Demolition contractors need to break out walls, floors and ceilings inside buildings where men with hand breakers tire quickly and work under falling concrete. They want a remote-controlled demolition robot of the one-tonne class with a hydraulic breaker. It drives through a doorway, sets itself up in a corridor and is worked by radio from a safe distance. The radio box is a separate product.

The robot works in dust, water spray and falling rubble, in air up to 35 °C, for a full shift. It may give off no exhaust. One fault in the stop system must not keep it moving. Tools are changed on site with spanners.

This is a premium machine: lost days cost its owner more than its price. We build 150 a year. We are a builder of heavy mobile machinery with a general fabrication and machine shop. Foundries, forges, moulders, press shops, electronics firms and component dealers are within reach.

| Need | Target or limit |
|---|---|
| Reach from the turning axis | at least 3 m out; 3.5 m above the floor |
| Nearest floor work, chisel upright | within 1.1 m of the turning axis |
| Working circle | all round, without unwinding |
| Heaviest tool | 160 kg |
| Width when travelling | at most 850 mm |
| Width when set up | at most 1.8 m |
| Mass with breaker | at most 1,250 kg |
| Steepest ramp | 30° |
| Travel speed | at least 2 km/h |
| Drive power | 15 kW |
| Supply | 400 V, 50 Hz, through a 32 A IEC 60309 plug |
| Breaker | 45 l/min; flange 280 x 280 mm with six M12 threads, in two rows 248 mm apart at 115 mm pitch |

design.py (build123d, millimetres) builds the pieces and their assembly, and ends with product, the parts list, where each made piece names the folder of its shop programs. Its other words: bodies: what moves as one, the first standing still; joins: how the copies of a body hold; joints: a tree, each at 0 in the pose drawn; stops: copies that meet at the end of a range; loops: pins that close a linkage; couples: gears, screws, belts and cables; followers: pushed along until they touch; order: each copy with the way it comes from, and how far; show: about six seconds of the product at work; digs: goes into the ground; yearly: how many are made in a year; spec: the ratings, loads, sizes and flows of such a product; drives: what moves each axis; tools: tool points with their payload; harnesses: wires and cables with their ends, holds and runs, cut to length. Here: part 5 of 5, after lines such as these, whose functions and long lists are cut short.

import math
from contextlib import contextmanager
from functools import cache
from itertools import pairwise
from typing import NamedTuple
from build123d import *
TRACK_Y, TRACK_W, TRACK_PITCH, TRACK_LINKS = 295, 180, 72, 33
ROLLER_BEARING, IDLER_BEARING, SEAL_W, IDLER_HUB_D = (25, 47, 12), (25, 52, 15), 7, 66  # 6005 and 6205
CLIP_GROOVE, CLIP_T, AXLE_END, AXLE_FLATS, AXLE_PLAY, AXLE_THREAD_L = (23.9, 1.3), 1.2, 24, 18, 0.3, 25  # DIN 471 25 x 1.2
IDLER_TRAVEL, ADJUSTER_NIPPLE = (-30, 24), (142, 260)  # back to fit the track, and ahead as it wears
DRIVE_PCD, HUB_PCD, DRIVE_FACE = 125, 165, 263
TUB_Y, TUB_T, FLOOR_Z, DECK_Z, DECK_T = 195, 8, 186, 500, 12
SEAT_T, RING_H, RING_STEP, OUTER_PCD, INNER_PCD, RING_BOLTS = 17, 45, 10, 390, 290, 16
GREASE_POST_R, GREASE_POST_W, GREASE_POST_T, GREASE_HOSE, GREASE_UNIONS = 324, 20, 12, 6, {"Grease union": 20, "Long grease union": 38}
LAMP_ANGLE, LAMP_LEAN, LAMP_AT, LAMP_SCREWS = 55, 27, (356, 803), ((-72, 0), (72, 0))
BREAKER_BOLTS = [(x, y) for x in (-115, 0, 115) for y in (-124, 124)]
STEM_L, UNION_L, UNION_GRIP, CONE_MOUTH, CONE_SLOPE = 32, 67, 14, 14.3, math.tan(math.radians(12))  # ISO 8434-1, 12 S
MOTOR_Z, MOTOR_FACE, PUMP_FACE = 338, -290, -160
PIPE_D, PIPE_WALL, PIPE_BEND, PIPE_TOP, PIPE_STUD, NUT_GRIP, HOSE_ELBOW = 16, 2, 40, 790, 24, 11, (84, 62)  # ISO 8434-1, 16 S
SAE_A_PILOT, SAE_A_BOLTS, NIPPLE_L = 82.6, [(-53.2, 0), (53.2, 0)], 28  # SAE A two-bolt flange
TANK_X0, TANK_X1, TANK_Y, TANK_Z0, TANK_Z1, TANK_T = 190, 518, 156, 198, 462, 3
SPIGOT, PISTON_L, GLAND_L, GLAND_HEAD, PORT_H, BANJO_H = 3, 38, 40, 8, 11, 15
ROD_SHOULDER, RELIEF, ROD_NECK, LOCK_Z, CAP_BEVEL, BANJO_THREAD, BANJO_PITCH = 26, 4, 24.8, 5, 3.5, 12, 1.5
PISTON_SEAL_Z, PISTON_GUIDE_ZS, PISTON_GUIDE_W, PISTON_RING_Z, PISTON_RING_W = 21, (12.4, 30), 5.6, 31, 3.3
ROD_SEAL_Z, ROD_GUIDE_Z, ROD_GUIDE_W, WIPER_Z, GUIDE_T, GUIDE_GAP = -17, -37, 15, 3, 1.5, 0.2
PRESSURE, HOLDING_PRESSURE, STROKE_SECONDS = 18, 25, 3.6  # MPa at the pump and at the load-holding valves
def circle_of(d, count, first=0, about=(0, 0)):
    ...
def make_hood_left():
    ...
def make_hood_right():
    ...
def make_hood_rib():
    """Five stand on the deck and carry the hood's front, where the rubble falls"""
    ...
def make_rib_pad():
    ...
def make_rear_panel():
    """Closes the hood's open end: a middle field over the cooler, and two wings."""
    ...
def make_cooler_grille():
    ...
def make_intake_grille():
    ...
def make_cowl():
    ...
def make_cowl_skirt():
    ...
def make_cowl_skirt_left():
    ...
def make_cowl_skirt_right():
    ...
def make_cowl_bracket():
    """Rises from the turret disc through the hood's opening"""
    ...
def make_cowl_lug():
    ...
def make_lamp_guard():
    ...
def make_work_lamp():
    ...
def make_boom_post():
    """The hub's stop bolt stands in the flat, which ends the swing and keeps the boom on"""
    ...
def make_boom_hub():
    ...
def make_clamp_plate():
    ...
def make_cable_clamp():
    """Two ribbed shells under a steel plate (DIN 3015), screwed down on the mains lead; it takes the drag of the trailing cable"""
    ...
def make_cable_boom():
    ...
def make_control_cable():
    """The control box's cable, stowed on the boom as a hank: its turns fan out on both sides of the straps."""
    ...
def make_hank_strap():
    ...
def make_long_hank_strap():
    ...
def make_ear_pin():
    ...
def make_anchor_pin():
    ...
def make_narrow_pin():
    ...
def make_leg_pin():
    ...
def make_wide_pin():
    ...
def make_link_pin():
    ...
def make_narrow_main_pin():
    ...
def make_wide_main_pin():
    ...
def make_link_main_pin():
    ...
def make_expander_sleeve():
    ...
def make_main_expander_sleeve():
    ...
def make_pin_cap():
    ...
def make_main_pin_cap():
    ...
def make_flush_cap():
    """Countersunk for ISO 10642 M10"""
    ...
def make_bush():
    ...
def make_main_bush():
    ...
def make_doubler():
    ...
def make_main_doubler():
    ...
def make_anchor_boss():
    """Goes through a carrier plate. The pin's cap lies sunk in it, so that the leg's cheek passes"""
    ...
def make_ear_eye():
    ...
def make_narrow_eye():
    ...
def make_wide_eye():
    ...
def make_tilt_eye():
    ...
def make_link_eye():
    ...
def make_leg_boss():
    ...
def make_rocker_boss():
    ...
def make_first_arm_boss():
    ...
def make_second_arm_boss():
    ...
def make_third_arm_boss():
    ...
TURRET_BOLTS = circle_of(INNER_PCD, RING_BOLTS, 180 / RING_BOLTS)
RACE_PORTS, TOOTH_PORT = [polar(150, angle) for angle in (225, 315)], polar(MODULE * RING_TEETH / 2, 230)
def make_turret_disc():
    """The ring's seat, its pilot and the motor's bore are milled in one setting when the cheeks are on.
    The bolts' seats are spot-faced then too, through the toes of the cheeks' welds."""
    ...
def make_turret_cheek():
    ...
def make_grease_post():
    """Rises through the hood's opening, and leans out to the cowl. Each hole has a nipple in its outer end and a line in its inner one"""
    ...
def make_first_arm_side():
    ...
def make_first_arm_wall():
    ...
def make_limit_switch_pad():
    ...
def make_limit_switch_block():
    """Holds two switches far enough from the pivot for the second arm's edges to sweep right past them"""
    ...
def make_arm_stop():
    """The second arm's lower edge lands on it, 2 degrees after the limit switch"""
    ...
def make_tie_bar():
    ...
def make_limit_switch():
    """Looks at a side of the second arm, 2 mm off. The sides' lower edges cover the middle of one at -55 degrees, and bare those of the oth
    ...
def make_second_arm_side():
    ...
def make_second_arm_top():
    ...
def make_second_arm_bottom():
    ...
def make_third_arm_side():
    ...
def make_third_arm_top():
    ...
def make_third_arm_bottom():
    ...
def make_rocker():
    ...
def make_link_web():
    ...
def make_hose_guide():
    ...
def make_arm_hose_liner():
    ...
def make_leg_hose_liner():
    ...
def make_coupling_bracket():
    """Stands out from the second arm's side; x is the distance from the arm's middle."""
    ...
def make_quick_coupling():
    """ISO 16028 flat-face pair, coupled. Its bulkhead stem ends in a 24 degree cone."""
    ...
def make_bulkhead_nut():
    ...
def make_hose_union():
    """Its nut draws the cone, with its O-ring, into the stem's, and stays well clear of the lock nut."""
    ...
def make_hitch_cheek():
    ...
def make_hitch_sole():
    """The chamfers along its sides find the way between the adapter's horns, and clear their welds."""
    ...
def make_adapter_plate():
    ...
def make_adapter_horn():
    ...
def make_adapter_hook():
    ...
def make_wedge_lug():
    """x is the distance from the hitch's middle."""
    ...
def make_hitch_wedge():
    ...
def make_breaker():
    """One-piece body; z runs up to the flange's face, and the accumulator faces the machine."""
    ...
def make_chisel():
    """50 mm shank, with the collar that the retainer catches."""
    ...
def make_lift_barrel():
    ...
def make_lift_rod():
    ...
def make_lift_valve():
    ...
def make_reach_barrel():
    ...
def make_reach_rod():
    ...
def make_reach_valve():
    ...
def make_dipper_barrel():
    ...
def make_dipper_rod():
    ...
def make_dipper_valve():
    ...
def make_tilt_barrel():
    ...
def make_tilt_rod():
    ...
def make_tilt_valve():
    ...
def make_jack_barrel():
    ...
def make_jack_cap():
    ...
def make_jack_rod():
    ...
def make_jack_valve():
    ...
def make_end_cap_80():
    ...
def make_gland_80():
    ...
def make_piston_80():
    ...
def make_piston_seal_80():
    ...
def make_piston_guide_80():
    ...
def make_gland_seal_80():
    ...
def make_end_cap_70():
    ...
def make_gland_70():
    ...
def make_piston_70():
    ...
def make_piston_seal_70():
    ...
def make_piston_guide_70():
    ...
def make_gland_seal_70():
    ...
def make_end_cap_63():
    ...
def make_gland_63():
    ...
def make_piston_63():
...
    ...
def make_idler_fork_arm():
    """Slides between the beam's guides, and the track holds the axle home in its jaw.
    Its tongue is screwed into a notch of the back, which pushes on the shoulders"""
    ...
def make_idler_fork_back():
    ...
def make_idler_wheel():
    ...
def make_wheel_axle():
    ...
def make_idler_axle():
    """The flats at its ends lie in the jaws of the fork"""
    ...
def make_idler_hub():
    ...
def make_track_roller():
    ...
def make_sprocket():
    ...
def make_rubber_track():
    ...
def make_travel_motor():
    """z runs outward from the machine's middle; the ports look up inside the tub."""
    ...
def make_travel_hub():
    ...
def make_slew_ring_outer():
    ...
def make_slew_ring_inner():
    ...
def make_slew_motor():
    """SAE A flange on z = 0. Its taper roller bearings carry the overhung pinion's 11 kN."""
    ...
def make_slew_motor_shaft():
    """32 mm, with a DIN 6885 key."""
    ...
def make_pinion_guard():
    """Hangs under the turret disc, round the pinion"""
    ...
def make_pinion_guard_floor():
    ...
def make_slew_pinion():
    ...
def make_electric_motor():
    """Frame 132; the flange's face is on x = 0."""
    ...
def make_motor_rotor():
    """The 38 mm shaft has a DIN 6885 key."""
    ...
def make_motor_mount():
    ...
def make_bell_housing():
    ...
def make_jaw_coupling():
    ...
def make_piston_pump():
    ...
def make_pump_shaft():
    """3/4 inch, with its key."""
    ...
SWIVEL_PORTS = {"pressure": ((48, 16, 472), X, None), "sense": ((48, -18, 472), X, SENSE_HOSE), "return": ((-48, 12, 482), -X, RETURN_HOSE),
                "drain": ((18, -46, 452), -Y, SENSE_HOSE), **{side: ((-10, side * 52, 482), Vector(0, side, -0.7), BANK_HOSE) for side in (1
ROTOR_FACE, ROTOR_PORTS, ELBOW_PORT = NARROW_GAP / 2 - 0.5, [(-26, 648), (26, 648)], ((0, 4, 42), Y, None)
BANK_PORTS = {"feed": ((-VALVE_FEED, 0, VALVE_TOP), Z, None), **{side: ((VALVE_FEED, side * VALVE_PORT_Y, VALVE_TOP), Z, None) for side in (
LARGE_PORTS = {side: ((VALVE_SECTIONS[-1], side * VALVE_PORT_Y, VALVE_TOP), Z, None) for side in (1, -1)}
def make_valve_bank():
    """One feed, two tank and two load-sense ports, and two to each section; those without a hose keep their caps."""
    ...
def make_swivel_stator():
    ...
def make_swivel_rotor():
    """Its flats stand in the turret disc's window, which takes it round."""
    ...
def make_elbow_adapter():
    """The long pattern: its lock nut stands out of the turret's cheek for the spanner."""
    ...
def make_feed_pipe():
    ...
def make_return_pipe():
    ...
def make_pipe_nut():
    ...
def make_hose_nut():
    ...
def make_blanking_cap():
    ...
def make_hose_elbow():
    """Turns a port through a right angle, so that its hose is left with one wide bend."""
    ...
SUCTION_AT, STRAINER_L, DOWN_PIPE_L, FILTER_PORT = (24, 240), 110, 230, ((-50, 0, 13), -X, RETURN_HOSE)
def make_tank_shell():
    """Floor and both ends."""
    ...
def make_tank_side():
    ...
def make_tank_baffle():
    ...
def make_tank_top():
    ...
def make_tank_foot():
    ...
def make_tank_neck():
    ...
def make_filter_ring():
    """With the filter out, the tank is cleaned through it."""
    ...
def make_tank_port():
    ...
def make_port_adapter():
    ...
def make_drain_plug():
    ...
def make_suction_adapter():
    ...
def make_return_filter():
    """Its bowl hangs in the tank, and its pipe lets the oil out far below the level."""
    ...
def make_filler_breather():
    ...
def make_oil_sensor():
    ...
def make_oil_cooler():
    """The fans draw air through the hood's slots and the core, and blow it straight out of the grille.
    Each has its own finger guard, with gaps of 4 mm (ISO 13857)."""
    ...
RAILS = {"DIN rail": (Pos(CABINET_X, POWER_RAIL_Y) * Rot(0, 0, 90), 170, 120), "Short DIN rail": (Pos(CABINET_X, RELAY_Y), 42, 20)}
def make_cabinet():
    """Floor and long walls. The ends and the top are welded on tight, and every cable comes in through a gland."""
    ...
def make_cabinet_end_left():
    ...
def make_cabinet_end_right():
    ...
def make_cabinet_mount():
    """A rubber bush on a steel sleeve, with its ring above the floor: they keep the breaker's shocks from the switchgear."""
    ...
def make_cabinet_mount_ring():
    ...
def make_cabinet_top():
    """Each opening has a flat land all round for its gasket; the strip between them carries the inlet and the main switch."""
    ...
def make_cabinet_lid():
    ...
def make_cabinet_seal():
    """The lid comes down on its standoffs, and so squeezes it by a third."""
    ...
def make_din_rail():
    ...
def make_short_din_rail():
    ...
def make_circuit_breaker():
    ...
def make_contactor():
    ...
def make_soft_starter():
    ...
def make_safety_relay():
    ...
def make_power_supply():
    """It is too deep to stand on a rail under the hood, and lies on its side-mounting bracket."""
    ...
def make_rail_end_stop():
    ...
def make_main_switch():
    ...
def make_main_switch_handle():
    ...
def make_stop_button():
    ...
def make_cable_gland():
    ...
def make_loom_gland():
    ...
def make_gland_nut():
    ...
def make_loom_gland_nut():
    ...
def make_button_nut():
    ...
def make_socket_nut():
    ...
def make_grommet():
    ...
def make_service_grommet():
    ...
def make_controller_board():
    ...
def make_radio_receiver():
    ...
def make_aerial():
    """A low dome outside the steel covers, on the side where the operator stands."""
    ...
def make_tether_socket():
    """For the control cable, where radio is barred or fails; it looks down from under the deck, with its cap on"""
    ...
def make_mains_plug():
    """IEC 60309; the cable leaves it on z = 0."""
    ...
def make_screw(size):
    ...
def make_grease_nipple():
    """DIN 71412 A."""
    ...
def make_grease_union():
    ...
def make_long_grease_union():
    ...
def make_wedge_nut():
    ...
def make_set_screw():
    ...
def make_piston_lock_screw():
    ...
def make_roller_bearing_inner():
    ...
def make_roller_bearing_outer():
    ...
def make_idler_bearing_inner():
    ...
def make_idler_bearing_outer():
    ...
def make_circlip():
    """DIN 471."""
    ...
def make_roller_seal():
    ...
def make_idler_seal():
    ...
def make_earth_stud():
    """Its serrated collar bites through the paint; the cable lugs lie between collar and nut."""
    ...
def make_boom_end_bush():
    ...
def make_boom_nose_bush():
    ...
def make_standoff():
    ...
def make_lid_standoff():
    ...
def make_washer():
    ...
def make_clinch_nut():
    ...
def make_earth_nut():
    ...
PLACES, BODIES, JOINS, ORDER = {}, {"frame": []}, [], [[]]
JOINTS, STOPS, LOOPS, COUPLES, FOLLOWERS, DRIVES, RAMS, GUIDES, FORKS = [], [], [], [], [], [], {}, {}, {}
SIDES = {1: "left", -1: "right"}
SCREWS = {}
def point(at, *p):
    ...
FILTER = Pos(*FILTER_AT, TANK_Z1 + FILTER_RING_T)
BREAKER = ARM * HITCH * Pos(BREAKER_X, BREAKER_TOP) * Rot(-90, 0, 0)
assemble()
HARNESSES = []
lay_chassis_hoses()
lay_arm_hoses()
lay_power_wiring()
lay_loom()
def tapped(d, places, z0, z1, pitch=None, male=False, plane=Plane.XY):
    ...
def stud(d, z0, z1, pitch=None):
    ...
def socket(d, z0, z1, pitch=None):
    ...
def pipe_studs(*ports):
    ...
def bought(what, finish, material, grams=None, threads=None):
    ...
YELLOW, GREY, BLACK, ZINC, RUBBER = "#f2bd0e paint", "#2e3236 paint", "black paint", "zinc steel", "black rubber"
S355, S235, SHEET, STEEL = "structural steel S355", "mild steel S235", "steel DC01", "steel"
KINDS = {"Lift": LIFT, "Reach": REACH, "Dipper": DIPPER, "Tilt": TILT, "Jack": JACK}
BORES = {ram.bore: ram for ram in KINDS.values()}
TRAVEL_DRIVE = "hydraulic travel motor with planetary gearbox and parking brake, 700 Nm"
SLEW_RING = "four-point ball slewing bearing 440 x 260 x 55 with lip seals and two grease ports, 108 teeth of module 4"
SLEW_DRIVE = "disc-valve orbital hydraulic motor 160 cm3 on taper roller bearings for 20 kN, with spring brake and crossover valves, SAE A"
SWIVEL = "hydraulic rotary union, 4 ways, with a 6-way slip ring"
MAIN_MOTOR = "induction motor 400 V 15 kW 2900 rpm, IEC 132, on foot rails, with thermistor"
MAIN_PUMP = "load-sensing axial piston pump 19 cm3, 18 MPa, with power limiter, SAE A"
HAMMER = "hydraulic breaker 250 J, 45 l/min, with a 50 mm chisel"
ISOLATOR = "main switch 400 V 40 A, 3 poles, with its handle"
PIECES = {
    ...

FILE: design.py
    "Track adjuster": bought(f"grease-filled track adjuster with recoil spring, {IDLER_TRAVEL[1] - IDLER_TRAVEL[0]} mm of stroke", ZINC, STEEL, 3000,
                             socket(12, 0, 22) + socket(10, ADJUSTER_L, ADJUSTER_L - 14)),
    "Circlip": bought(f"circlip DIN 471 {ROLLER_BEARING[0]} x {CLIP_T}", "blackened steel", "spring steel") | {"flexible": True},
    "Travel motor": bought(TRAVEL_DRIVE, BLACK, "cast iron", 8000, tapped(10, circle_of(DRIVE_PCD, 6), TUB_Y, TUB_Y + 18)),
    "Travel hub": bought(TRAVEL_DRIVE, BLACK, "cast iron", 8000, tapped(10, circle_of(HUB_PCD, 8), TRACK_Y - 10, TRACK_Y - 26)),
    "Slew ring outer": bought(SLEW_RING, STEEL, STEEL, 17500),
    "Slew ring inner": bought(SLEW_RING, STEEL, STEEL, 12500,
                              tapped(12, TURRET_BOLTS, RING_H + RING_STEP, RING_H + RING_STEP - 24) + tapped(6, RACE_PORTS, RING_H + RING_STEP, RING_H + RING_STEP - 10)),
    "Slew motor": bought(SLEW_DRIVE, BLACK, "cast iron", 10800),
    "Slew motor shaft": bought(SLEW_DRIVE, STEEL, STEEL, 1100, socket(10, -64, -44)),
    "Swivel stator": bought(SWIVEL, BLACK, "cast iron", 6500, pipe_studs(SWIVEL_PORTS["pressure"])),
    "Swivel rotor": bought(SWIVEL, ZINC, STEEL, 4500,
                           [t for side in SIDES for t in tapped(20, ROTOR_PORTS, side * ROTOR_FACE, side * (ROTOR_FACE - 14), plane=Plane.XZ)]),
    "Electric motor": bought(MAIN_MOTOR, "#6f7a80 paint", "aluminium", 52000,
                             tapped(12, circle_of(215, 4, 45), 0, -16, plane=Plane.YZ)),
    "Motor rotor": bought(MAIN_MOTOR, STEEL, STEEL, 20000),
    "Motor mount": bought("anti-vibration mount 40 x 20, M8", RUBBER, STEEL, 90, stud(8, 0, -8) + socket(8, 20, 10)),
    "Bell housing": bought("bell housing, IEC 132 to SAE A", "aluminium", "aluminium", 2600,
                           tapped(10, SAE_A_BOLTS, PUMP_FACE - MOTOR_FACE, PUMP_FACE - MOTOR_FACE - 16, plane=Plane.YZ)),
    "Jaw coupling": bought("jaw coupling 38 / 19.05 with elastomer spider", "aluminium", "aluminium", 900, tapped(8, [(55, 0)], 40, 22.3)),
    "Grease nipple": bought("grease nipple DIN 71412 A M6", ZINC, STEEL, None, stud(6, 0, -5)),
    **{name: bought(f"straight union M6 for a 6 mm grease line, {length} mm long", ZINC, STEEL, None, stud(6, 0, -6)) for name, length in GREASE_UNIONS.items()},
    "Wedge nut": {"bought": "ISO4035 M12"},
    "Set screw": {"bought": "ISO4026 M8x16"},
    "Piston lock screw": {"bought": "ISO4026 M6x10"},
    **{f"{kind} bearing {race}": {"bought": f"BEARING {size}"} for kind, size in (("Roller", 6005), ("Idler", 6205)) for race in ("inner", "outer")},
    **{f"{kind} seal": bought(f"shaft seal DIN 3760 AS {d} x {outside} x {SEAL_W}", RUBBER, "rubber NBR")
       for kind, (d, outside, _) in (("Roller", ROLLER_BEARING), ("Idler", IDLER_BEARING))},
    "Piston pump": bought(MAIN_PUMP, BLACK, "cast iron", 13000),
    "Pump shaft": bought(MAIN_PUMP, STEEL, STEEL, 500),
    "Valve bank": bought("load-sensing proportional valve bank, 3 sections, with relief valves and CAN node, 24 V 30 W", "blackened steel", "cast iron", 7500,
                         pipe_studs(*BANK_PORTS.values(), *LARGE_PORTS.values())),
    "Oil cooler": bought("oil cooler 0.13 kW/K with two fans behind finger guards, together 24 V 140 W", BLACK, "aluminium", 6500),
    "Return filter": bought("tank-top return filter 90 l/min, 10 um, with down pipe, flange seal and clogging switch", "white paint", "aluminium", 1500),
    "Filler breather": bought("filler breather M42x2", "black plastic", "PA6", 150, stud(42, 0, -12, 2)),
    "Oil sensor": bought("oil level and temperature sensor M20x1.5", "brass", "brass", 180, stud(20, 0, -12)),
    "Port adapter": bought("hose adapter M20x1.5 with sealing ring", ZINC, STEEL, None, stud(20, 0, -12)),
    "Drain plug": bought("drain plug M20x1.5 with sealing ring", ZINC, STEEL, None, stud(20, 0, -14)),
    "Elbow adapter": bought("pipe adapter M20x1.5 with sealing ring to 16 S, 90 degrees, adjustable, long", ZINC, STEEL, None, stud(20, 0, -12) + pipe_studs(ELBOW_PORT)),
    "Suction adapter": bought("hose adapter M42x2 with sealing ring and suction strainer", ZINC, STEEL, 450, stud(42, 0, -12, 2)),
    "Quick coupling": bought("flat-face coupling ISO 16028 size 12.5, bulkhead M20x1.5 with 24 degree cone", ZINC, STEEL, 420, stud(20, 0, -STEM_L)),
    "Bulkhead nut": bought("bulkhead lock nut ISO 8434-1 M20x1.5", ZINC, STEEL, None, socket(20, 0, 6)),
    "Hose union": bought("hose end with 24 degree cone, O-ring and union nut M20x1.5", ZINC, STEEL, 150, socket(20, 0, UNION_GRIP + 2)),
    "Hose elbow": bought("hose end with a long 90 degree steel bend, 24 degree cone, O-ring and union nut M24x1.5", ZINC, STEEL, None, socket(PIPE_STUD, -NUT_GRIP, 0)),
    "Hose nut": bought("union nut M24x1.5 of a hose end with 24 degree cone and O-ring", ZINC, STEEL, None, socket(PIPE_STUD, -NUT_GRIP, 0)),
    "Blanking cap": bought("blanking cap M24x1.5 with 24 degree cone and O-ring", ZINC, STEEL, None, socket(PIPE_STUD, -NUT_GRIP, 0)),
    "Pipe nut": bought("union nut M24x1.5 with cutting ring, ISO 8434-1 16 S", ZINC, STEEL, None, socket(PIPE_STUD, -NUT_GRIP, 0)),
    "Banjo bolt": bought("banjo bolt M12x1.5 with two sealing rings", ZINC, STEEL, None, stud(12, -BANJO_H, -BANJO_H - BANJO_THREAD, BANJO_PITCH)),
    **{f"{kind} valve": bought(f"twin load-holding valve {HOLDING_PRESSURE} MPa, 60 l/min, with banjo pipe, {ram.ports[1] - ram.ports[0]} mm", ZINC, STEEL) for kind, ram in KINDS.items()},
    **{f"Piston seal {bore}": bought(f"polyurethane piston seal {bore} x {bore - 8} x 6, 95 Shore A, for 40 MPa", "blue rubber", "TPU") for bore in BORES},
    **{f"Gland seal {bore}": {"bought": f"ORING {bore - 5}x3"} for bore in BORES},
    **{f"Piston guide {bore}": bought(f"guide strip {PISTON_GUIDE_W} x {GUIDE_T} for a bore of {bore}", "brown plastic", "phenolic laminate") | {"flexible": True} for bore in BORES},
    "Rod guide 36": bought(f"guide strip {ROD_GUIDE_W} x {GUIDE_T} for a rod of 36", "brown plastic", "phenolic laminate") | {"flexible": True},
    "Piston ring 36": {"bought": "ORING 35x2.5"},
    "Rod seal 36": bought("polyurethane rod seal 36 x 44 x 6, 95 Shore A, for 40 MPa", "blue rubber", "TPU"),
    "Wiper 36": bought("wiper seal 36 x 42 x 4", RUBBER, "rubber NBR"),
    "Breaker": bought(HAMMER, YELLOW, "cast steel", 115000, tapped(12, BREAKER_BOLTS, 0, -26)),
    "Chisel": bought(HAMMER, "blackened steel", "tool steel", 5000),
    "Work lamp": bought("LED work lamp 24 V 18 W", "white plastic", "aluminium", 350, tapped(5, LAMP_SCREWS, 0, -12)),
    "Limit switch": bought("inductive safety sensor 24 V 0.5 W, PL d, 4 mm, two self-tested outputs, with lead", "black plastic", "PA6", 120),
    "Cabinet seal": bought("self-adhesive closed-cell EPDM foam tape 17 x 6", "black foam", "foam"),
    **{name: bought(f"top-hat rail EN 60715, 35 x 7.5, {length} mm", ZINC, STEEL) for name, (_, length, _) in RAILS.items()},
    "Circuit breaker": bought("circuit breaker 400 V 32 A, 3 poles, curve D", "white plastic", "PA6", 380),
    "Contactor": bought("contactor 400 V 38 A, coil 24 V, with mirror contact", "light grey plastic", "PA6", 700),
    "Soft starter": bought("compact soft starter 400 V 15 kW, 45 x 125 x 106, with phase-order, overload and thermistor trip", "dark grey plastic", "PA6", 1100),
    "Power supply": bought("power supply 400 V to 24 V 20 A, fused, on a side-mounting bracket", "aluminium", "aluminium", 1100),
    "Safety relay": bought("two-channel safety relay 24 V, three contacts of 6 A, with cross-fault and feedback monitoring", "yellow plastic", "PA6", 200),
    "Rail end stop": bought("screw end stop for top-hat rail", "light grey plastic", "PA6"),
    "Cabinet mount": bought("vibration mount bush 25 x 10 with steel sleeve for M8", RUBBER, "rubber NR", 10),
    "Cabinet mount ring": bought("vibration mount ring 25 x 5 with steel sleeve and washer for M8", RUBBER, "rubber NR", 8),
    "Main switch": bought(ISOLATOR, "dark grey plastic", "PA6", 200, stud(22, 2, 12, 1.5)),
    "Main switch handle": bought(ISOLATOR, "red plastic", "PA6", 40, socket(22, 0, 11, 1.5)),
    "Stop button": bought("emergency stop button 22 mm, two break contacts, 24 V 10 A", "red plastic", "PA6", 60, stud(22, 0, -12, 1.5)),
    "Button nut": bought("lock nut M22x1.5", "black plastic", "PA6", None, socket(22, 0, 5, 1.5)),
    "Cable gland": bought("cable gland M25x1.5", "black plastic", "PA6", None, stud(25, 0, -8, 1.5)),
    "Gland nut": bought("lock nut M25x1.5", "black plastic", "PA6", None, socket(25, 0, 5, 1.5)),
    "Loom gland": bought("cable gland M12x1.5", "black plastic", "PA6", None, stud(12, 0, -8, 1.5)),
    "Loom gland nut": bought("lock nut M12x1.5", "black plastic", "PA6", None, socket(12, 0, 5, 1.5)),
    "Grommet": bought("rubber grommet 32 x 21 for 15 mm plate", RUBBER, "rubber EPDM"),
    "Service grommet": bought("rubber grommet 18 x 15.5 for 2 mm sheet", RUBBER, "rubber EPDM"),
    "Radio receiver": bought("radio receiver 24 V 2 W, CAN bus, with sockets for aerial and control cable", "black plastic", "PA6", 400),
    "Aerial": bought("puck aerial 2.4 GHz, IP67, stud M12x1.5 with SMA socket", "white plastic", "ABS", 40, stud(12, 0, -9, 1.5)),
    "Tether socket": bought("panel socket, 4 poles, M16x1.5, with lead and screw cap", ZINC, "brass", 50, stud(16, 0, -DECK_T - 7, 1.5)),
    "Socket nut": bought("lock nut M16x1.5", ZINC, "brass", None, socket(16, 0, 5, 1.5)),
    "Mains plug": bought("industrial plug IEC 60309, 400 V 32 A, with phase inverter", "#8e2420 plastic", "PA6", 300),
    "Control cable": bought("control cable 4 x 0.5 mm2, 8 m, in a hank", "#f0642a plastic", "PVC", 600),
    "Hank strap": bought("webbing strap 24 mm with cam buckle, 0.25 m", "black fabric", "fabric"),
    "Long hank strap": bought("webbing strap 24 mm with cam buckle, 0.4 m", "black fabric", "fabric"),
    "Arm hose liner": bought("slit rubber hose clamp insert, 27 mm", RUBBER, "rubber NBR"),
    "Leg hose liner": bought("slit rubber hose clamp insert, 20 mm", RUBBER, "rubber NBR"),
    "Earth stud": bought("earth stud M6 with serrated collar, lock washer and nut", ZINC, STEEL, None, stud(6, 0, -7)),
    "Cable clamp": bought("two-shell cable clamp DIN 3015, 14.5 mm, with cover plate", "black plastic", "PA6", 50),
    "Boom end bush": bought("cable grommet 16 mm for square tube 30 x 3", RUBBER, "rubber EPDM"),
    "Boom nose bush": bought("cable grommet 19 mm for square tube 30 x 3", RUBBER, "rubber EPDM"),
    "Standoff": {"bought": "STANDOFF M3x8"},
    "Lid standoff": {"bought": "STANDOFF M5x6"},
    "Washer": {"bought": "ISO7089 M8"},
    "Clinch nut": {"bought": "CLINCH M5"},
    "Earth nut": {"bought": "CLINCH M6"},
    **{name: {"bought": size} for name, size in SCREWS.items()},
}
PIECES["Tank neck"]["threads"] = socket(42, 14, 0, 2)
for kind, ram in KINDS.items():
    PIECES[f"{kind} barrel"]["threads"] = socket(ram.bore + 4, ram.mouth, ram.mouth - 16, 1.5)
    PIECES[f"{kind} rod"]["threads"] = stud(ram.thread, 1, ROD_SHOULDER - RELIEF)
    PIECES[f"Gland {ram.bore}"]["threads"] = stud(ram.bore + 4, -17, -4, 1.5)
    PIECES[f"Piston {ram.bore}"]["threads"] = socket(ram.thread, 0, ROD_SHOULDER)


def copies(name, piece):
    return [at * piece for at in PLACES[name]]


if __name__ == "__main__":
    assembly = Compound(children=[
        *copies("Tub floor", make_tub_floor()),  # Tub floor
        *copies("Tub side", make_tub_side()),  # Tub side
        *copies("Carrier inner plate", make_carrier_inner_plate()),  # Carrier inner plate
        *copies("Carrier top", make_carrier_top()),  # Carrier top
        *copies("Carrier bottom", make_carrier_bottom()),  # Carrier bottom
        *copies("Leg boss", make_leg_boss()),  # Leg boss
        *copies("Hose guide", make_hose_guide()),  # Hose guide
        *copies("Carrier outer plate", make_carrier_outer_plate()),  # Carrier outer plate
        *copies("Anchor boss", make_anchor_boss()),  # Anchor boss
        *copies("Rear sill", make_rear_sill()),  # Rear sill
        *copies("Front sill", make_front_sill()),  # Front sill
        *copies("Deck ledge", make_deck_ledge()),  # Deck ledge
        *copies("Beam stub", make_beam_stub()),  # Beam stub
        *copies("Beam cheek", make_beam_cheek()),  # Beam cheek
        *copies("Beam bulkhead", make_beam_bulkhead()),  # Beam bulkhead
        *copies("Idler guide", make_idler_guide()),  # Idler guide
        *copies("Beam back", make_beam_back()),  # Beam back
        *copies("Bush", make_bush()),  # Bush
        *copies("Grease nipple", make_grease_nipple()),  # Grease nipple
        *copies("Travel motor", make_travel_motor()),  # Travel motor
        *copies("Travel hub", make_travel_hub()),  # Travel hub
        *copies("Sprocket", make_sprocket()),  # Sprocket
        *copies("Track adjuster", make_track_adjuster()),  # Track adjuster
        *copies("Idler fork back", make_idler_fork_back()),  # Idler fork back
        *copies("Idler fork arm", make_idler_fork_arm()),  # Idler fork arm
        *copies("Idler hub", make_idler_hub()),  # Idler hub
        *copies("Idler wheel", make_idler_wheel()),  # Idler wheel
        *copies("Idler axle", make_idler_axle()),  # Idler axle
        *copies("Idler bearing outer", make_idler_bearing_outer()),  # Idler bearing outer
        *copies("Idler bearing inner", make_idler_bearing_inner()),  # Idler bearing inner
        *copies("Circlip", make_circlip()),  # Circlip
        *copies("Idler seal", make_idler_seal()),  # Idler seal
        *copies("Track roller", make_track_roller()),  # Track roller
        *copies("Wheel axle", make_wheel_axle()),  # Wheel axle
        *copies("Roller bearing outer", make_roller_bearing_outer()),  # Roller bearing outer
        *copies("Roller bearing inner", make_roller_bearing_inner()),  # Roller bearing inner
        *copies("Roller seal", make_roller_seal()),  # Roller seal
        *copies("Beam hatch", make_beam_hatch()),  # Beam hatch
        *copies("Rubber track", make_rubber_track()),  # Rubber track
        *copies("Leg hose liner", make_leg_hose_liner()),  # Leg hose liner
        *copies("Jack barrel", make_jack_barrel()),  # Jack barrel
        *copies("Port boss", make_port_boss()),  # Port boss
        *copies("Jack cap", make_jack_cap()),  # Jack cap
        *copies("Ear eye", make_ear_eye()),  # Ear eye
        *copies("Jack rod", make_jack_rod()),  # Jack rod
        *copies("Wide eye", make_wide_eye()),  # Wide eye
        *copies("Gland 63", make_gland_63()),  # Gland 63
        *copies("Rod guide 36", make_rod_guide_36()),  # Rod guide 36
        *copies("Rod seal 36", make_rod_seal_36()),  # Rod seal 36
        *copies("Wiper 36", make_wiper_36()),  # Wiper 36
        *copies("Gland seal 63", make_gland_seal_63()),  # Gland seal 63
        *copies("Piston 63", make_piston_63()),  # Piston 63
        *copies("Piston ring 36", make_piston_ring_36()),  # Piston ring 36
        *copies("Piston lock screw", make_piston_lock_screw()),  # Piston lock screw
        *copies("Piston seal 63", make_piston_seal_63()),  # Piston seal 63
        *copies("Piston guide 63", make_piston_guide_63()),  # Piston guide 63
        *copies("Jack valve", make_jack_valve()),  # Jack valve
        *copies("Banjo bolt", make_banjo_bolt()),  # Banjo bolt
        *copies("Anchor pin", make_anchor_pin()),  # Anchor pin
        *copies("Expander sleeve", make_expander_sleeve()),  # Expander sleeve
        *copies("Flush cap", make_flush_cap()),  # Flush cap
        *copies("Leg back", make_leg_back()),  # Leg back
        *copies("Leg cheek", make_leg_cheek()),  # Leg cheek
        *copies("Leg belly", make_leg_belly()),  # Leg belly
        *copies("Foot", make_foot()),  # Foot
        *copies("Doubler", make_doubler()),  # Doubler
        *copies("Foot pad", make_foot_pad()),  # Foot pad
        *copies("Leg pin", make_leg_pin()),  # Leg pin
        *copies("Pin cap", make_pin_cap()),  # Pin cap
        *copies("Leg guard", make_leg_guard()),  # Leg guard
        *copies("Guard hinge", make_guard_hinge()),  # Guard hinge

        *copies("Valve bank", make_valve_bank()),  # Valve bank
        *copies("Blanking cap", make_blanking_cap()),  # Blanking cap
        *copies("Hose nut", make_hose_nut()),  # Hose nut
        *copies("Tank shell", make_tank_shell()),  # Tank shell
        *copies("Tank baffle", make_tank_baffle()),  # Tank baffle
        *copies("Tank side", make_tank_side()),  # Tank side
        *copies("Tank top", make_tank_top()),  # Tank top
        *copies("Tank foot", make_tank_foot()),  # Tank foot
        *copies("Tank port", make_tank_port()),  # Tank port
        *copies("Tank neck", make_tank_neck()),  # Tank neck
        *copies("Filter ring", make_filter_ring()),  # Filter ring
        *copies("Return filter", make_return_filter()),  # Return filter
        *copies("Port adapter", make_port_adapter()),  # Port adapter
        *copies("Suction adapter", make_suction_adapter()),  # Suction adapter
        *copies("Oil sensor", make_oil_sensor()),  # Oil sensor
        *copies("Filler breather", make_filler_breather()),  # Filler breather
        *copies("Drain plug", make_drain_plug()),  # Drain plug
        *copies("Motor mount", make_motor_mount()),  # Motor mount
        *copies("Electric motor", make_electric_motor()),  # Electric motor
        *copies("Motor rotor", make_motor_rotor()),  # Motor rotor
        *copies("Jaw coupling", make_jaw_coupling()),  # Jaw coupling
        *copies("Set screw", make_set_screw()),  # Set screw
        *copies("Bell housing", make_bell_housing()),  # Bell housing
        *copies("Piston pump", make_piston_pump()),  # Piston pump
        *copies("Pump shaft", make_pump_shaft()),  # Pump shaft
        *copies("Deck", make_deck()),  # Deck
        *copies("Ring seat", make_ring_seat()),  # Ring seat
        *copies("Deck rail left", make_deck_rail_left()),  # Deck rail left
        *copies("Deck rail right", make_deck_rail_right()),  # Deck rail right
        *copies("Boom post", make_boom_post()),  # Boom post
        *copies("Hood rib", make_hood_rib()),  # Hood rib
        *copies("Rib pad", make_rib_pad()),  # Rib pad
        *copies("Cabinet", make_cabinet()),  # Cabinet
        *copies("Standoff", make_standoff()),  # Standoff
        *copies("Clinch nut", make_clinch_nut()),  # Clinch nut
        *copies("Earth nut", make_earth_nut()),  # Earth nut
        *copies("Cabinet end left", make_cabinet_end_left()),  # Cabinet end left
        *copies("Cabinet end right", make_cabinet_end_right()),  # Cabinet end right
        *copies("Cabinet top", make_cabinet_top()),  # Cabinet top
        *copies("Lid standoff", make_lid_standoff()),  # Lid standoff
        *copies("Earth stud", make_earth_stud()),  # Earth stud
        *copies("Cabinet mount", make_cabinet_mount()),  # Cabinet mount
        *copies("Loom gland", make_loom_gland()),  # Loom gland
        *copies("Loom gland nut", make_loom_gland_nut()),  # Loom gland nut
        *copies("Cable gland", make_cable_gland()),  # Cable gland
        *copies("Gland nut", make_gland_nut()),  # Gland nut
        *copies("Cabinet mount ring", make_cabinet_mount_ring()),  # Cabinet mount ring
        *copies("Stop button", make_stop_button()),  # Stop button
        *copies("Button nut", make_button_nut()),  # Button nut
        *copies("Main switch", make_main_switch()),  # Main switch
        *copies("Main switch handle", make_main_switch_handle()),  # Main switch handle
        *copies("Power supply", make_power_supply()),  # Power supply
        *copies("Short DIN rail", make_short_din_rail()),  # Short DIN rail
        *copies("DIN rail", make_din_rail()),  # DIN rail
        *copies("Rail end stop", make_rail_end_stop()),  # Rail end stop
        *copies("Circuit breaker", make_circuit_breaker()),  # Circuit breaker
        *copies("Contactor", make_contactor()),  # Contactor
        *copies("Soft starter", make_soft_starter()),  # Soft starter
        *copies("Safety relay", make_safety_relay()),  # Safety relay
        *copies("Controller board", make_controller_board()),  # Controller board
        *copies("Cabinet seal", make_cabinet_seal()),  # Cabinet seal
        *copies("Tether socket", make_tether_socket()),  # Tether socket
        *copies("Socket nut", make_socket_nut()),  # Socket nut
        *copies("Radio receiver", make_radio_receiver()),  # Radio receiver
        *copies("Oil cooler", make_oil_cooler()),  # Oil cooler
        *copies("Swivel stator", make_swivel_stator()),  # Swivel stator
        *copies("Swivel rotor", make_swivel_rotor()),  # Swivel rotor
        *copies("Hose elbow", make_hose_elbow()),  # Hose elbow
        *copies("Slew ring outer", make_slew_ring_outer()),  # Slew ring outer
        *copies("Slew ring inner", make_slew_ring_inner()),  # Slew ring inner
        *copies("Turret disc", make_turret_disc()),  # Turret disc
        *copies("Turret cheek", make_turret_cheek()),  # Turret cheek
        *copies("Grease post", make_grease_post()),  # Grease post
        *copies("Pinion guard", make_pinion_guard()),  # Pinion guard
        *copies("Pinion guard floor", make_pinion_guard_floor()),  # Pinion guard floor
        *copies("Grommet", make_grommet()),  # Grommet
        *copies("Elbow adapter", make_elbow_adapter()),  # Elbow adapter
        *copies("Slew motor", make_slew_motor()),  # Slew motor
        *copies("Slew motor shaft", make_slew_motor_shaft()),  # Slew motor shaft
        *copies("Slew pinion", make_slew_pinion()),  # Slew pinion
        *copies("Grease union", make_grease_union()),  # Grease union
        *copies("Long grease union", make_long_grease_union()),  # Long grease union
        *copies("Cable boom", make_cable_boom()),  # Cable boom
        *copies("Boom hub", make_boom_hub()),  # Boom hub
        *copies("Clamp plate", make_clamp_plate()),  # Clamp plate
        *copies("Boom end bush", make_boom_end_bush()),  # Boom end bush
        *copies("Boom nose bush", make_boom_nose_bush()),  # Boom nose bush
        *copies("Cable clamp", make_cable_clamp()),  # Cable clamp
        *copies("Mains plug", make_mains_plug()),  # Mains plug
        *copies("Control cable", make_control_cable()),  # Control cable
        *copies("Long hank strap", make_long_hank_strap()),  # Long hank strap
        *copies("Hank strap", make_hank_strap()),  # Hank strap
        *copies("Cabinet lid", make_cabinet_lid()),  # Cabinet lid
        *copies("First arm side", make_first_arm_side()),  # First arm side
        *copies("First arm wall", make_first_arm_wall()),  # First arm wall
        *copies("First arm boss", make_first_arm_boss()),  # First arm boss
        *copies("Arm stop", make_arm_stop()),  # Arm stop
        *copies("Limit switch block", make_limit_switch_block()),  # Limit switch block
        *copies("Limit switch pad", make_limit_switch_pad()),  # Limit switch pad
        *copies("Tie bar", make_tie_bar()),  # Tie bar
        *copies("Main bush", make_main_bush()),  # Main bush
        *copies("Arm hose liner", make_arm_hose_liner()),  # Arm hose liner
        *copies("Limit switch", make_limit_switch()),  # Limit switch
        *copies("Narrow main pin", make_narrow_main_pin()),  # Narrow main pin
        *copies("Main expander sleeve", make_main_expander_sleeve()),  # Main expander sleeve
        *copies("Main pin cap", make_main_pin_cap()),  # Main pin cap
        *copies("Lift barrel", make_lift_barrel()),  # Lift barrel
        *copies("End cap 80", make_end_cap_80()),  # End cap 80
        *copies("Narrow eye", make_narrow_eye()),  # Narrow eye
        *copies("Lift rod", make_lift_rod()),  # Lift rod
        *copies("Gland 80", make_gland_80()),  # Gland 80
        *copies("Gland seal 80", make_gland_seal_80()),  # Gland seal 80
        *copies("Piston 80", make_piston_80()),  # Piston 80
        *copies("Piston seal 80", make_piston_seal_80()),  # Piston seal 80
        *copies("Piston guide 80", make_piston_guide_80()),  # Piston guide 80
        *copies("Lift valve", make_lift_valve()),  # Lift valve
        *copies("Narrow pin", make_narrow_pin()),  # Narrow pin
        *copies("Ear pin", make_ear_pin()),  # Ear pin
        *copies("Reach barrel", make_reach_barrel()),  # Reach barrel
        *copies("Reach rod", make_reach_rod()),  # Reach rod
        *copies("Guard saddle", make_guard_saddle()),  # Guard saddle
        *copies("Reach valve", make_reach_valve()),  # Reach valve
        *copies("Rod guard", make_rod_guard()),  # Rod guard
        *copies("Second arm side", make_second_arm_side()),  # Second arm side
        *copies("Second arm top", make_second_arm_top()),  # Second arm top
        *copies("Second arm bottom", make_second_arm_bottom()),  # Second arm bottom
        *copies("Second arm boss", make_second_arm_boss()),  # Second arm boss
        *copies("Main doubler", make_main_doubler()),  # Main doubler
        *copies("Coupling bracket", make_coupling_bracket()),  # Coupling bracket
        *copies("Quick coupling", make_quick_coupling()),  # Quick coupling
        *copies("Bulkhead nut", make_bulkhead_nut()),  # Bulkhead nut
        *copies("Hose union", make_hose_union()),  # Hose union
        *copies("Third arm side", make_third_arm_side()),  # Third arm side
        *copies("Third arm top", make_third_arm_top()),  # Third arm top
        *copies("Third arm bottom", make_third_arm_bottom()),  # Third arm bottom
        *copies("Third arm boss", make_third_arm_boss()),  # Third arm boss
        *copies("Rocker boss", make_rocker_boss()),  # Rocker boss
        *copies("Wide main pin", make_wide_main_pin()),  # Wide main pin
        *copies("Dipper barrel", make_dipper_barrel()),  # Dipper barrel
        *copies("End cap 70", make_end_cap_70()),  # End cap 70
        *copies("Dipper rod", make_dipper_rod()),  # Dipper rod
        *copies("Gland 70", make_gland_70()),  # Gland 70
        *copies("Gland seal 70", make_gland_seal_70()),  # Gland seal 70
        *copies("Piston 70", make_piston_70()),  # Piston 70
        *copies("Piston seal 70", make_piston_seal_70()),  # Piston seal 70
        *copies("Piston guide 70", make_piston_guide_70()),  # Piston guide 70
        *copies("Dipper valve", make_dipper_valve()),  # Dipper valve
        *copies("Wide pin", make_wide_pin()),  # Wide pin
        *copies("Tilt barrel", make_tilt_barrel()),  # Tilt barrel
        *copies("End cap 63", make_end_cap_63()),  # End cap 63
        *copies("Tilt rod", make_tilt_rod()),  # Tilt rod
        *copies("Tilt eye", make_tilt_eye()),  # Tilt eye
        *copies("Tilt valve", make_tilt_valve()),  # Tilt valve
        *copies("Rocker", make_rocker()),  # Rocker
        *copies("Link web", make_link_web()),  # Link web
        *copies("Link eye", make_link_eye()),  # Link eye
        *copies("Link pin", make_link_pin()),  # Link pin
        *copies("Hitch sole", make_hitch_sole()),  # Hitch sole
        *copies("Hitch cheek", make_hitch_cheek()),  # Hitch cheek
        *copies("Link main pin", make_link_main_pin()),  # Link main pin
        *copies("Adapter plate", make_adapter_plate()),  # Adapter plate
        *copies("Adapter horn", make_adapter_horn()),  # Adapter horn
        *copies("Adapter hook", make_adapter_hook()),  # Adapter hook
        *copies("Wedge lug", make_wedge_lug()),  # Wedge lug
        *copies("Breaker", make_breaker()),  # Breaker
        *copies("Chisel", make_chisel()),  # Chisel
        *copies("Hitch wedge", make_hitch_wedge()),  # Hitch wedge
        *copies("Wedge nut", make_wedge_nut()),  # Wedge nut
        *copies("Pipe nut", make_pipe_nut()),  # Pipe nut
        *copies("Feed pipe", make_feed_pipe()),  # Feed pipe
        *copies("Return pipe", make_return_pipe()),  # Return pipe
        *copies("Cowl bracket", make_cowl_bracket()),  # Cowl bracket
        *copies("Cowl", make_cowl()),  # Cowl
        *copies("Cowl skirt left", make_cowl_skirt_left()),  # Cowl skirt left
        *copies("Cowl skirt", make_cowl_skirt()),  # Cowl skirt
        *copies("Cowl skirt right", make_cowl_skirt_right()),  # Cowl skirt right
        *copies("Cowl lug", make_cowl_lug()),  # Cowl lug
        *copies("Work lamp", make_work_lamp()),  # Work lamp
        *copies("Lamp guard", make_lamp_guard()),  # Lamp guard
        *copies("Service grommet", make_service_grommet()),  # Service grommet
        *copies("Hood left", make_hood_left()),  # Hood left
        *copies("Washer", make_washer()),  # Washer
        *copies("Hood right", make_hood_right()),  # Hood right
        *copies("Rear panel", make_rear_panel()),  # Rear panel
        *copies("Aerial", make_aerial()),  # Aerial
        *copies("Cooler grille", make_cooler_grille()),  # Cooler grille
        *copies("Intake grille", make_intake_grille()),  # Intake grille
        *copies("Belly hatch", make_belly_hatch()),  # Belly hatch
        *copies("Cap screw M10x25", make_screw("ISO4762 M10x25")),  # Cap screw M10x25
        *copies("Cap screw M10x35", make_screw("ISO4762 M10x35")),  # Cap screw M10x35
        *copies("Bolt M12x30", make_screw("ISO4017 M12x30")),  # Bolt M12x30
        *copies("Sunk screw M10x25", make_screw("ISO10642 M10x25")),  # Sunk screw M10x25
        *copies("Sunk screw M10x30", make_screw("ISO10642 M10x30")),  # Sunk screw M10x30
        *copies("Bolt M12x25", make_screw("ISO4017 M12x25")),  # Bolt M12x25
        *copies("Button screw M5x8", make_screw("ISO7380 M5x8")),  # Button screw M5x8
        *copies("Bolt M8x16", make_screw("ISO4017 M8x16")),  # Bolt M8x16
        *copies("Bolt M10x25", make_screw("ISO4017 M10x25")),  # Bolt M10x25
        *copies("Cap screw M8x16", make_screw("ISO4762 M8x16")),  # Cap screw M8x16
        *copies("Button screw M6x12", make_screw("ISO7380 M6x12")),  # Button screw M6x12
        *copies("Bolt M10x20", make_screw("ISO4017 M10x20")),  # Bolt M10x20
        *copies("Cap screw M12x30", make_screw("ISO4762 M12x30")),  # Cap screw M12x30
        *copies("Cap screw M8x20", make_screw("ISO4762 M8x20")),  # Cap screw M8x20
        *copies("Button screw M8x10", make_screw("ISO7380 M8x10")),  # Button screw M8x10
        *copies("Button screw M8x25", make_screw("ISO7380 M8x25")),  # Button screw M8x25
        *copies("Cap screw M3x6", make_screw("ISO4762 M3x6")),  # Cap screw M3x6
        *copies("Bolt M8x20", make_screw("ISO4017 M8x20")),  # Bolt M8x20
        *copies("Cap screw M12x45", make_screw("ISO4762 M12x45")),  # Cap screw M12x45
        *copies("Cap screw M12x35", make_screw("ISO4762 M12x35")),  # Cap screw M12x35
        *copies("Bolt M10x12", make_screw("ISO4017 M10x12")),  # Bolt M10x12
        *copies("Cap screw M6x40", make_screw("ISO4762 M6x40")),  # Cap screw M6x40
        *copies("Bolt M5x10", make_screw("ISO4017 M5x10")),  # Bolt M5x10
        *copies("Button screw M5x20", make_screw("ISO7380 M5x20")),  # Button screw M5x20
        *copies("Bolt M12x55", make_screw("ISO4017 M12x55")),  # Bolt M12x55
        *copies("Button screw M5x16", make_screw("ISO7380 M5x16")),  # Button screw M5x16
        *copies("Button screw M8x12", make_screw("ISO7380 M8x12")),  # Button screw M8x12
        *copies("Button screw M8x16", make_screw("ISO7380 M8x16")),  # Button screw M8x16
    ])


def swing(slew, arm, seconds):
    return {"move": {"slew": slew, **dict(zip(("first arm", "second arm", "dipper rod", "tilt rod"), arm))}, "seconds": seconds}


BLOWS = [{"move": {"chisel": stroke}, "seconds": 0.1} for stroke in (-30, 0) * 3]
product = {
    "name": "Demolition robot",
    "yearly": 150,
    "pieces": PIECES,
    "bodies": BODIES,
    "joins": JOINS,
    "joints": JOINTS,
    "stops": STOPS,
    "loops": LOOPS,
    "couples": COUPLES,
    "followers": FOLLOWERS,
    "drives": DRIVES,
    "tools": [{"on": "Hitch sole-1", "at": point(BREAKER, 0, 0, -250), "payload_kg": 160}],  # the heaviest tool, carried in place of the breaker
    "harnesses": HARNESSES,
    "order": ORDER[0],
    "digs": ["Chisel-1"],
    "show": [swing(0, (28, -12, -30, 36), 0.8), swing(60, (5, 43, 221, -159), 1.6), *BLOWS, swing(18, (-27, 35, 116, -114), 1.3), *BLOWS, swing(0, (0, 0, 0, 0), 1.3), *BLOWS],
    "spec": {"grams": 1130000, "volts": 400, "watts": 16500,  # 990 kg, and 140 kg of breaker
             "loads": [{"in": f"{kind} barrel-1", "bar": 180} for kind in KINDS],
             "flows": [{"of": "hydraulic oil", "bar": 0, "in": point(FILTER, 0, 0, -DOWN_PIPE_L - 16), "out": [TANK_X0 + STRAINER_L + 4, *SUCTION_AT], "bore": 30}]},
}
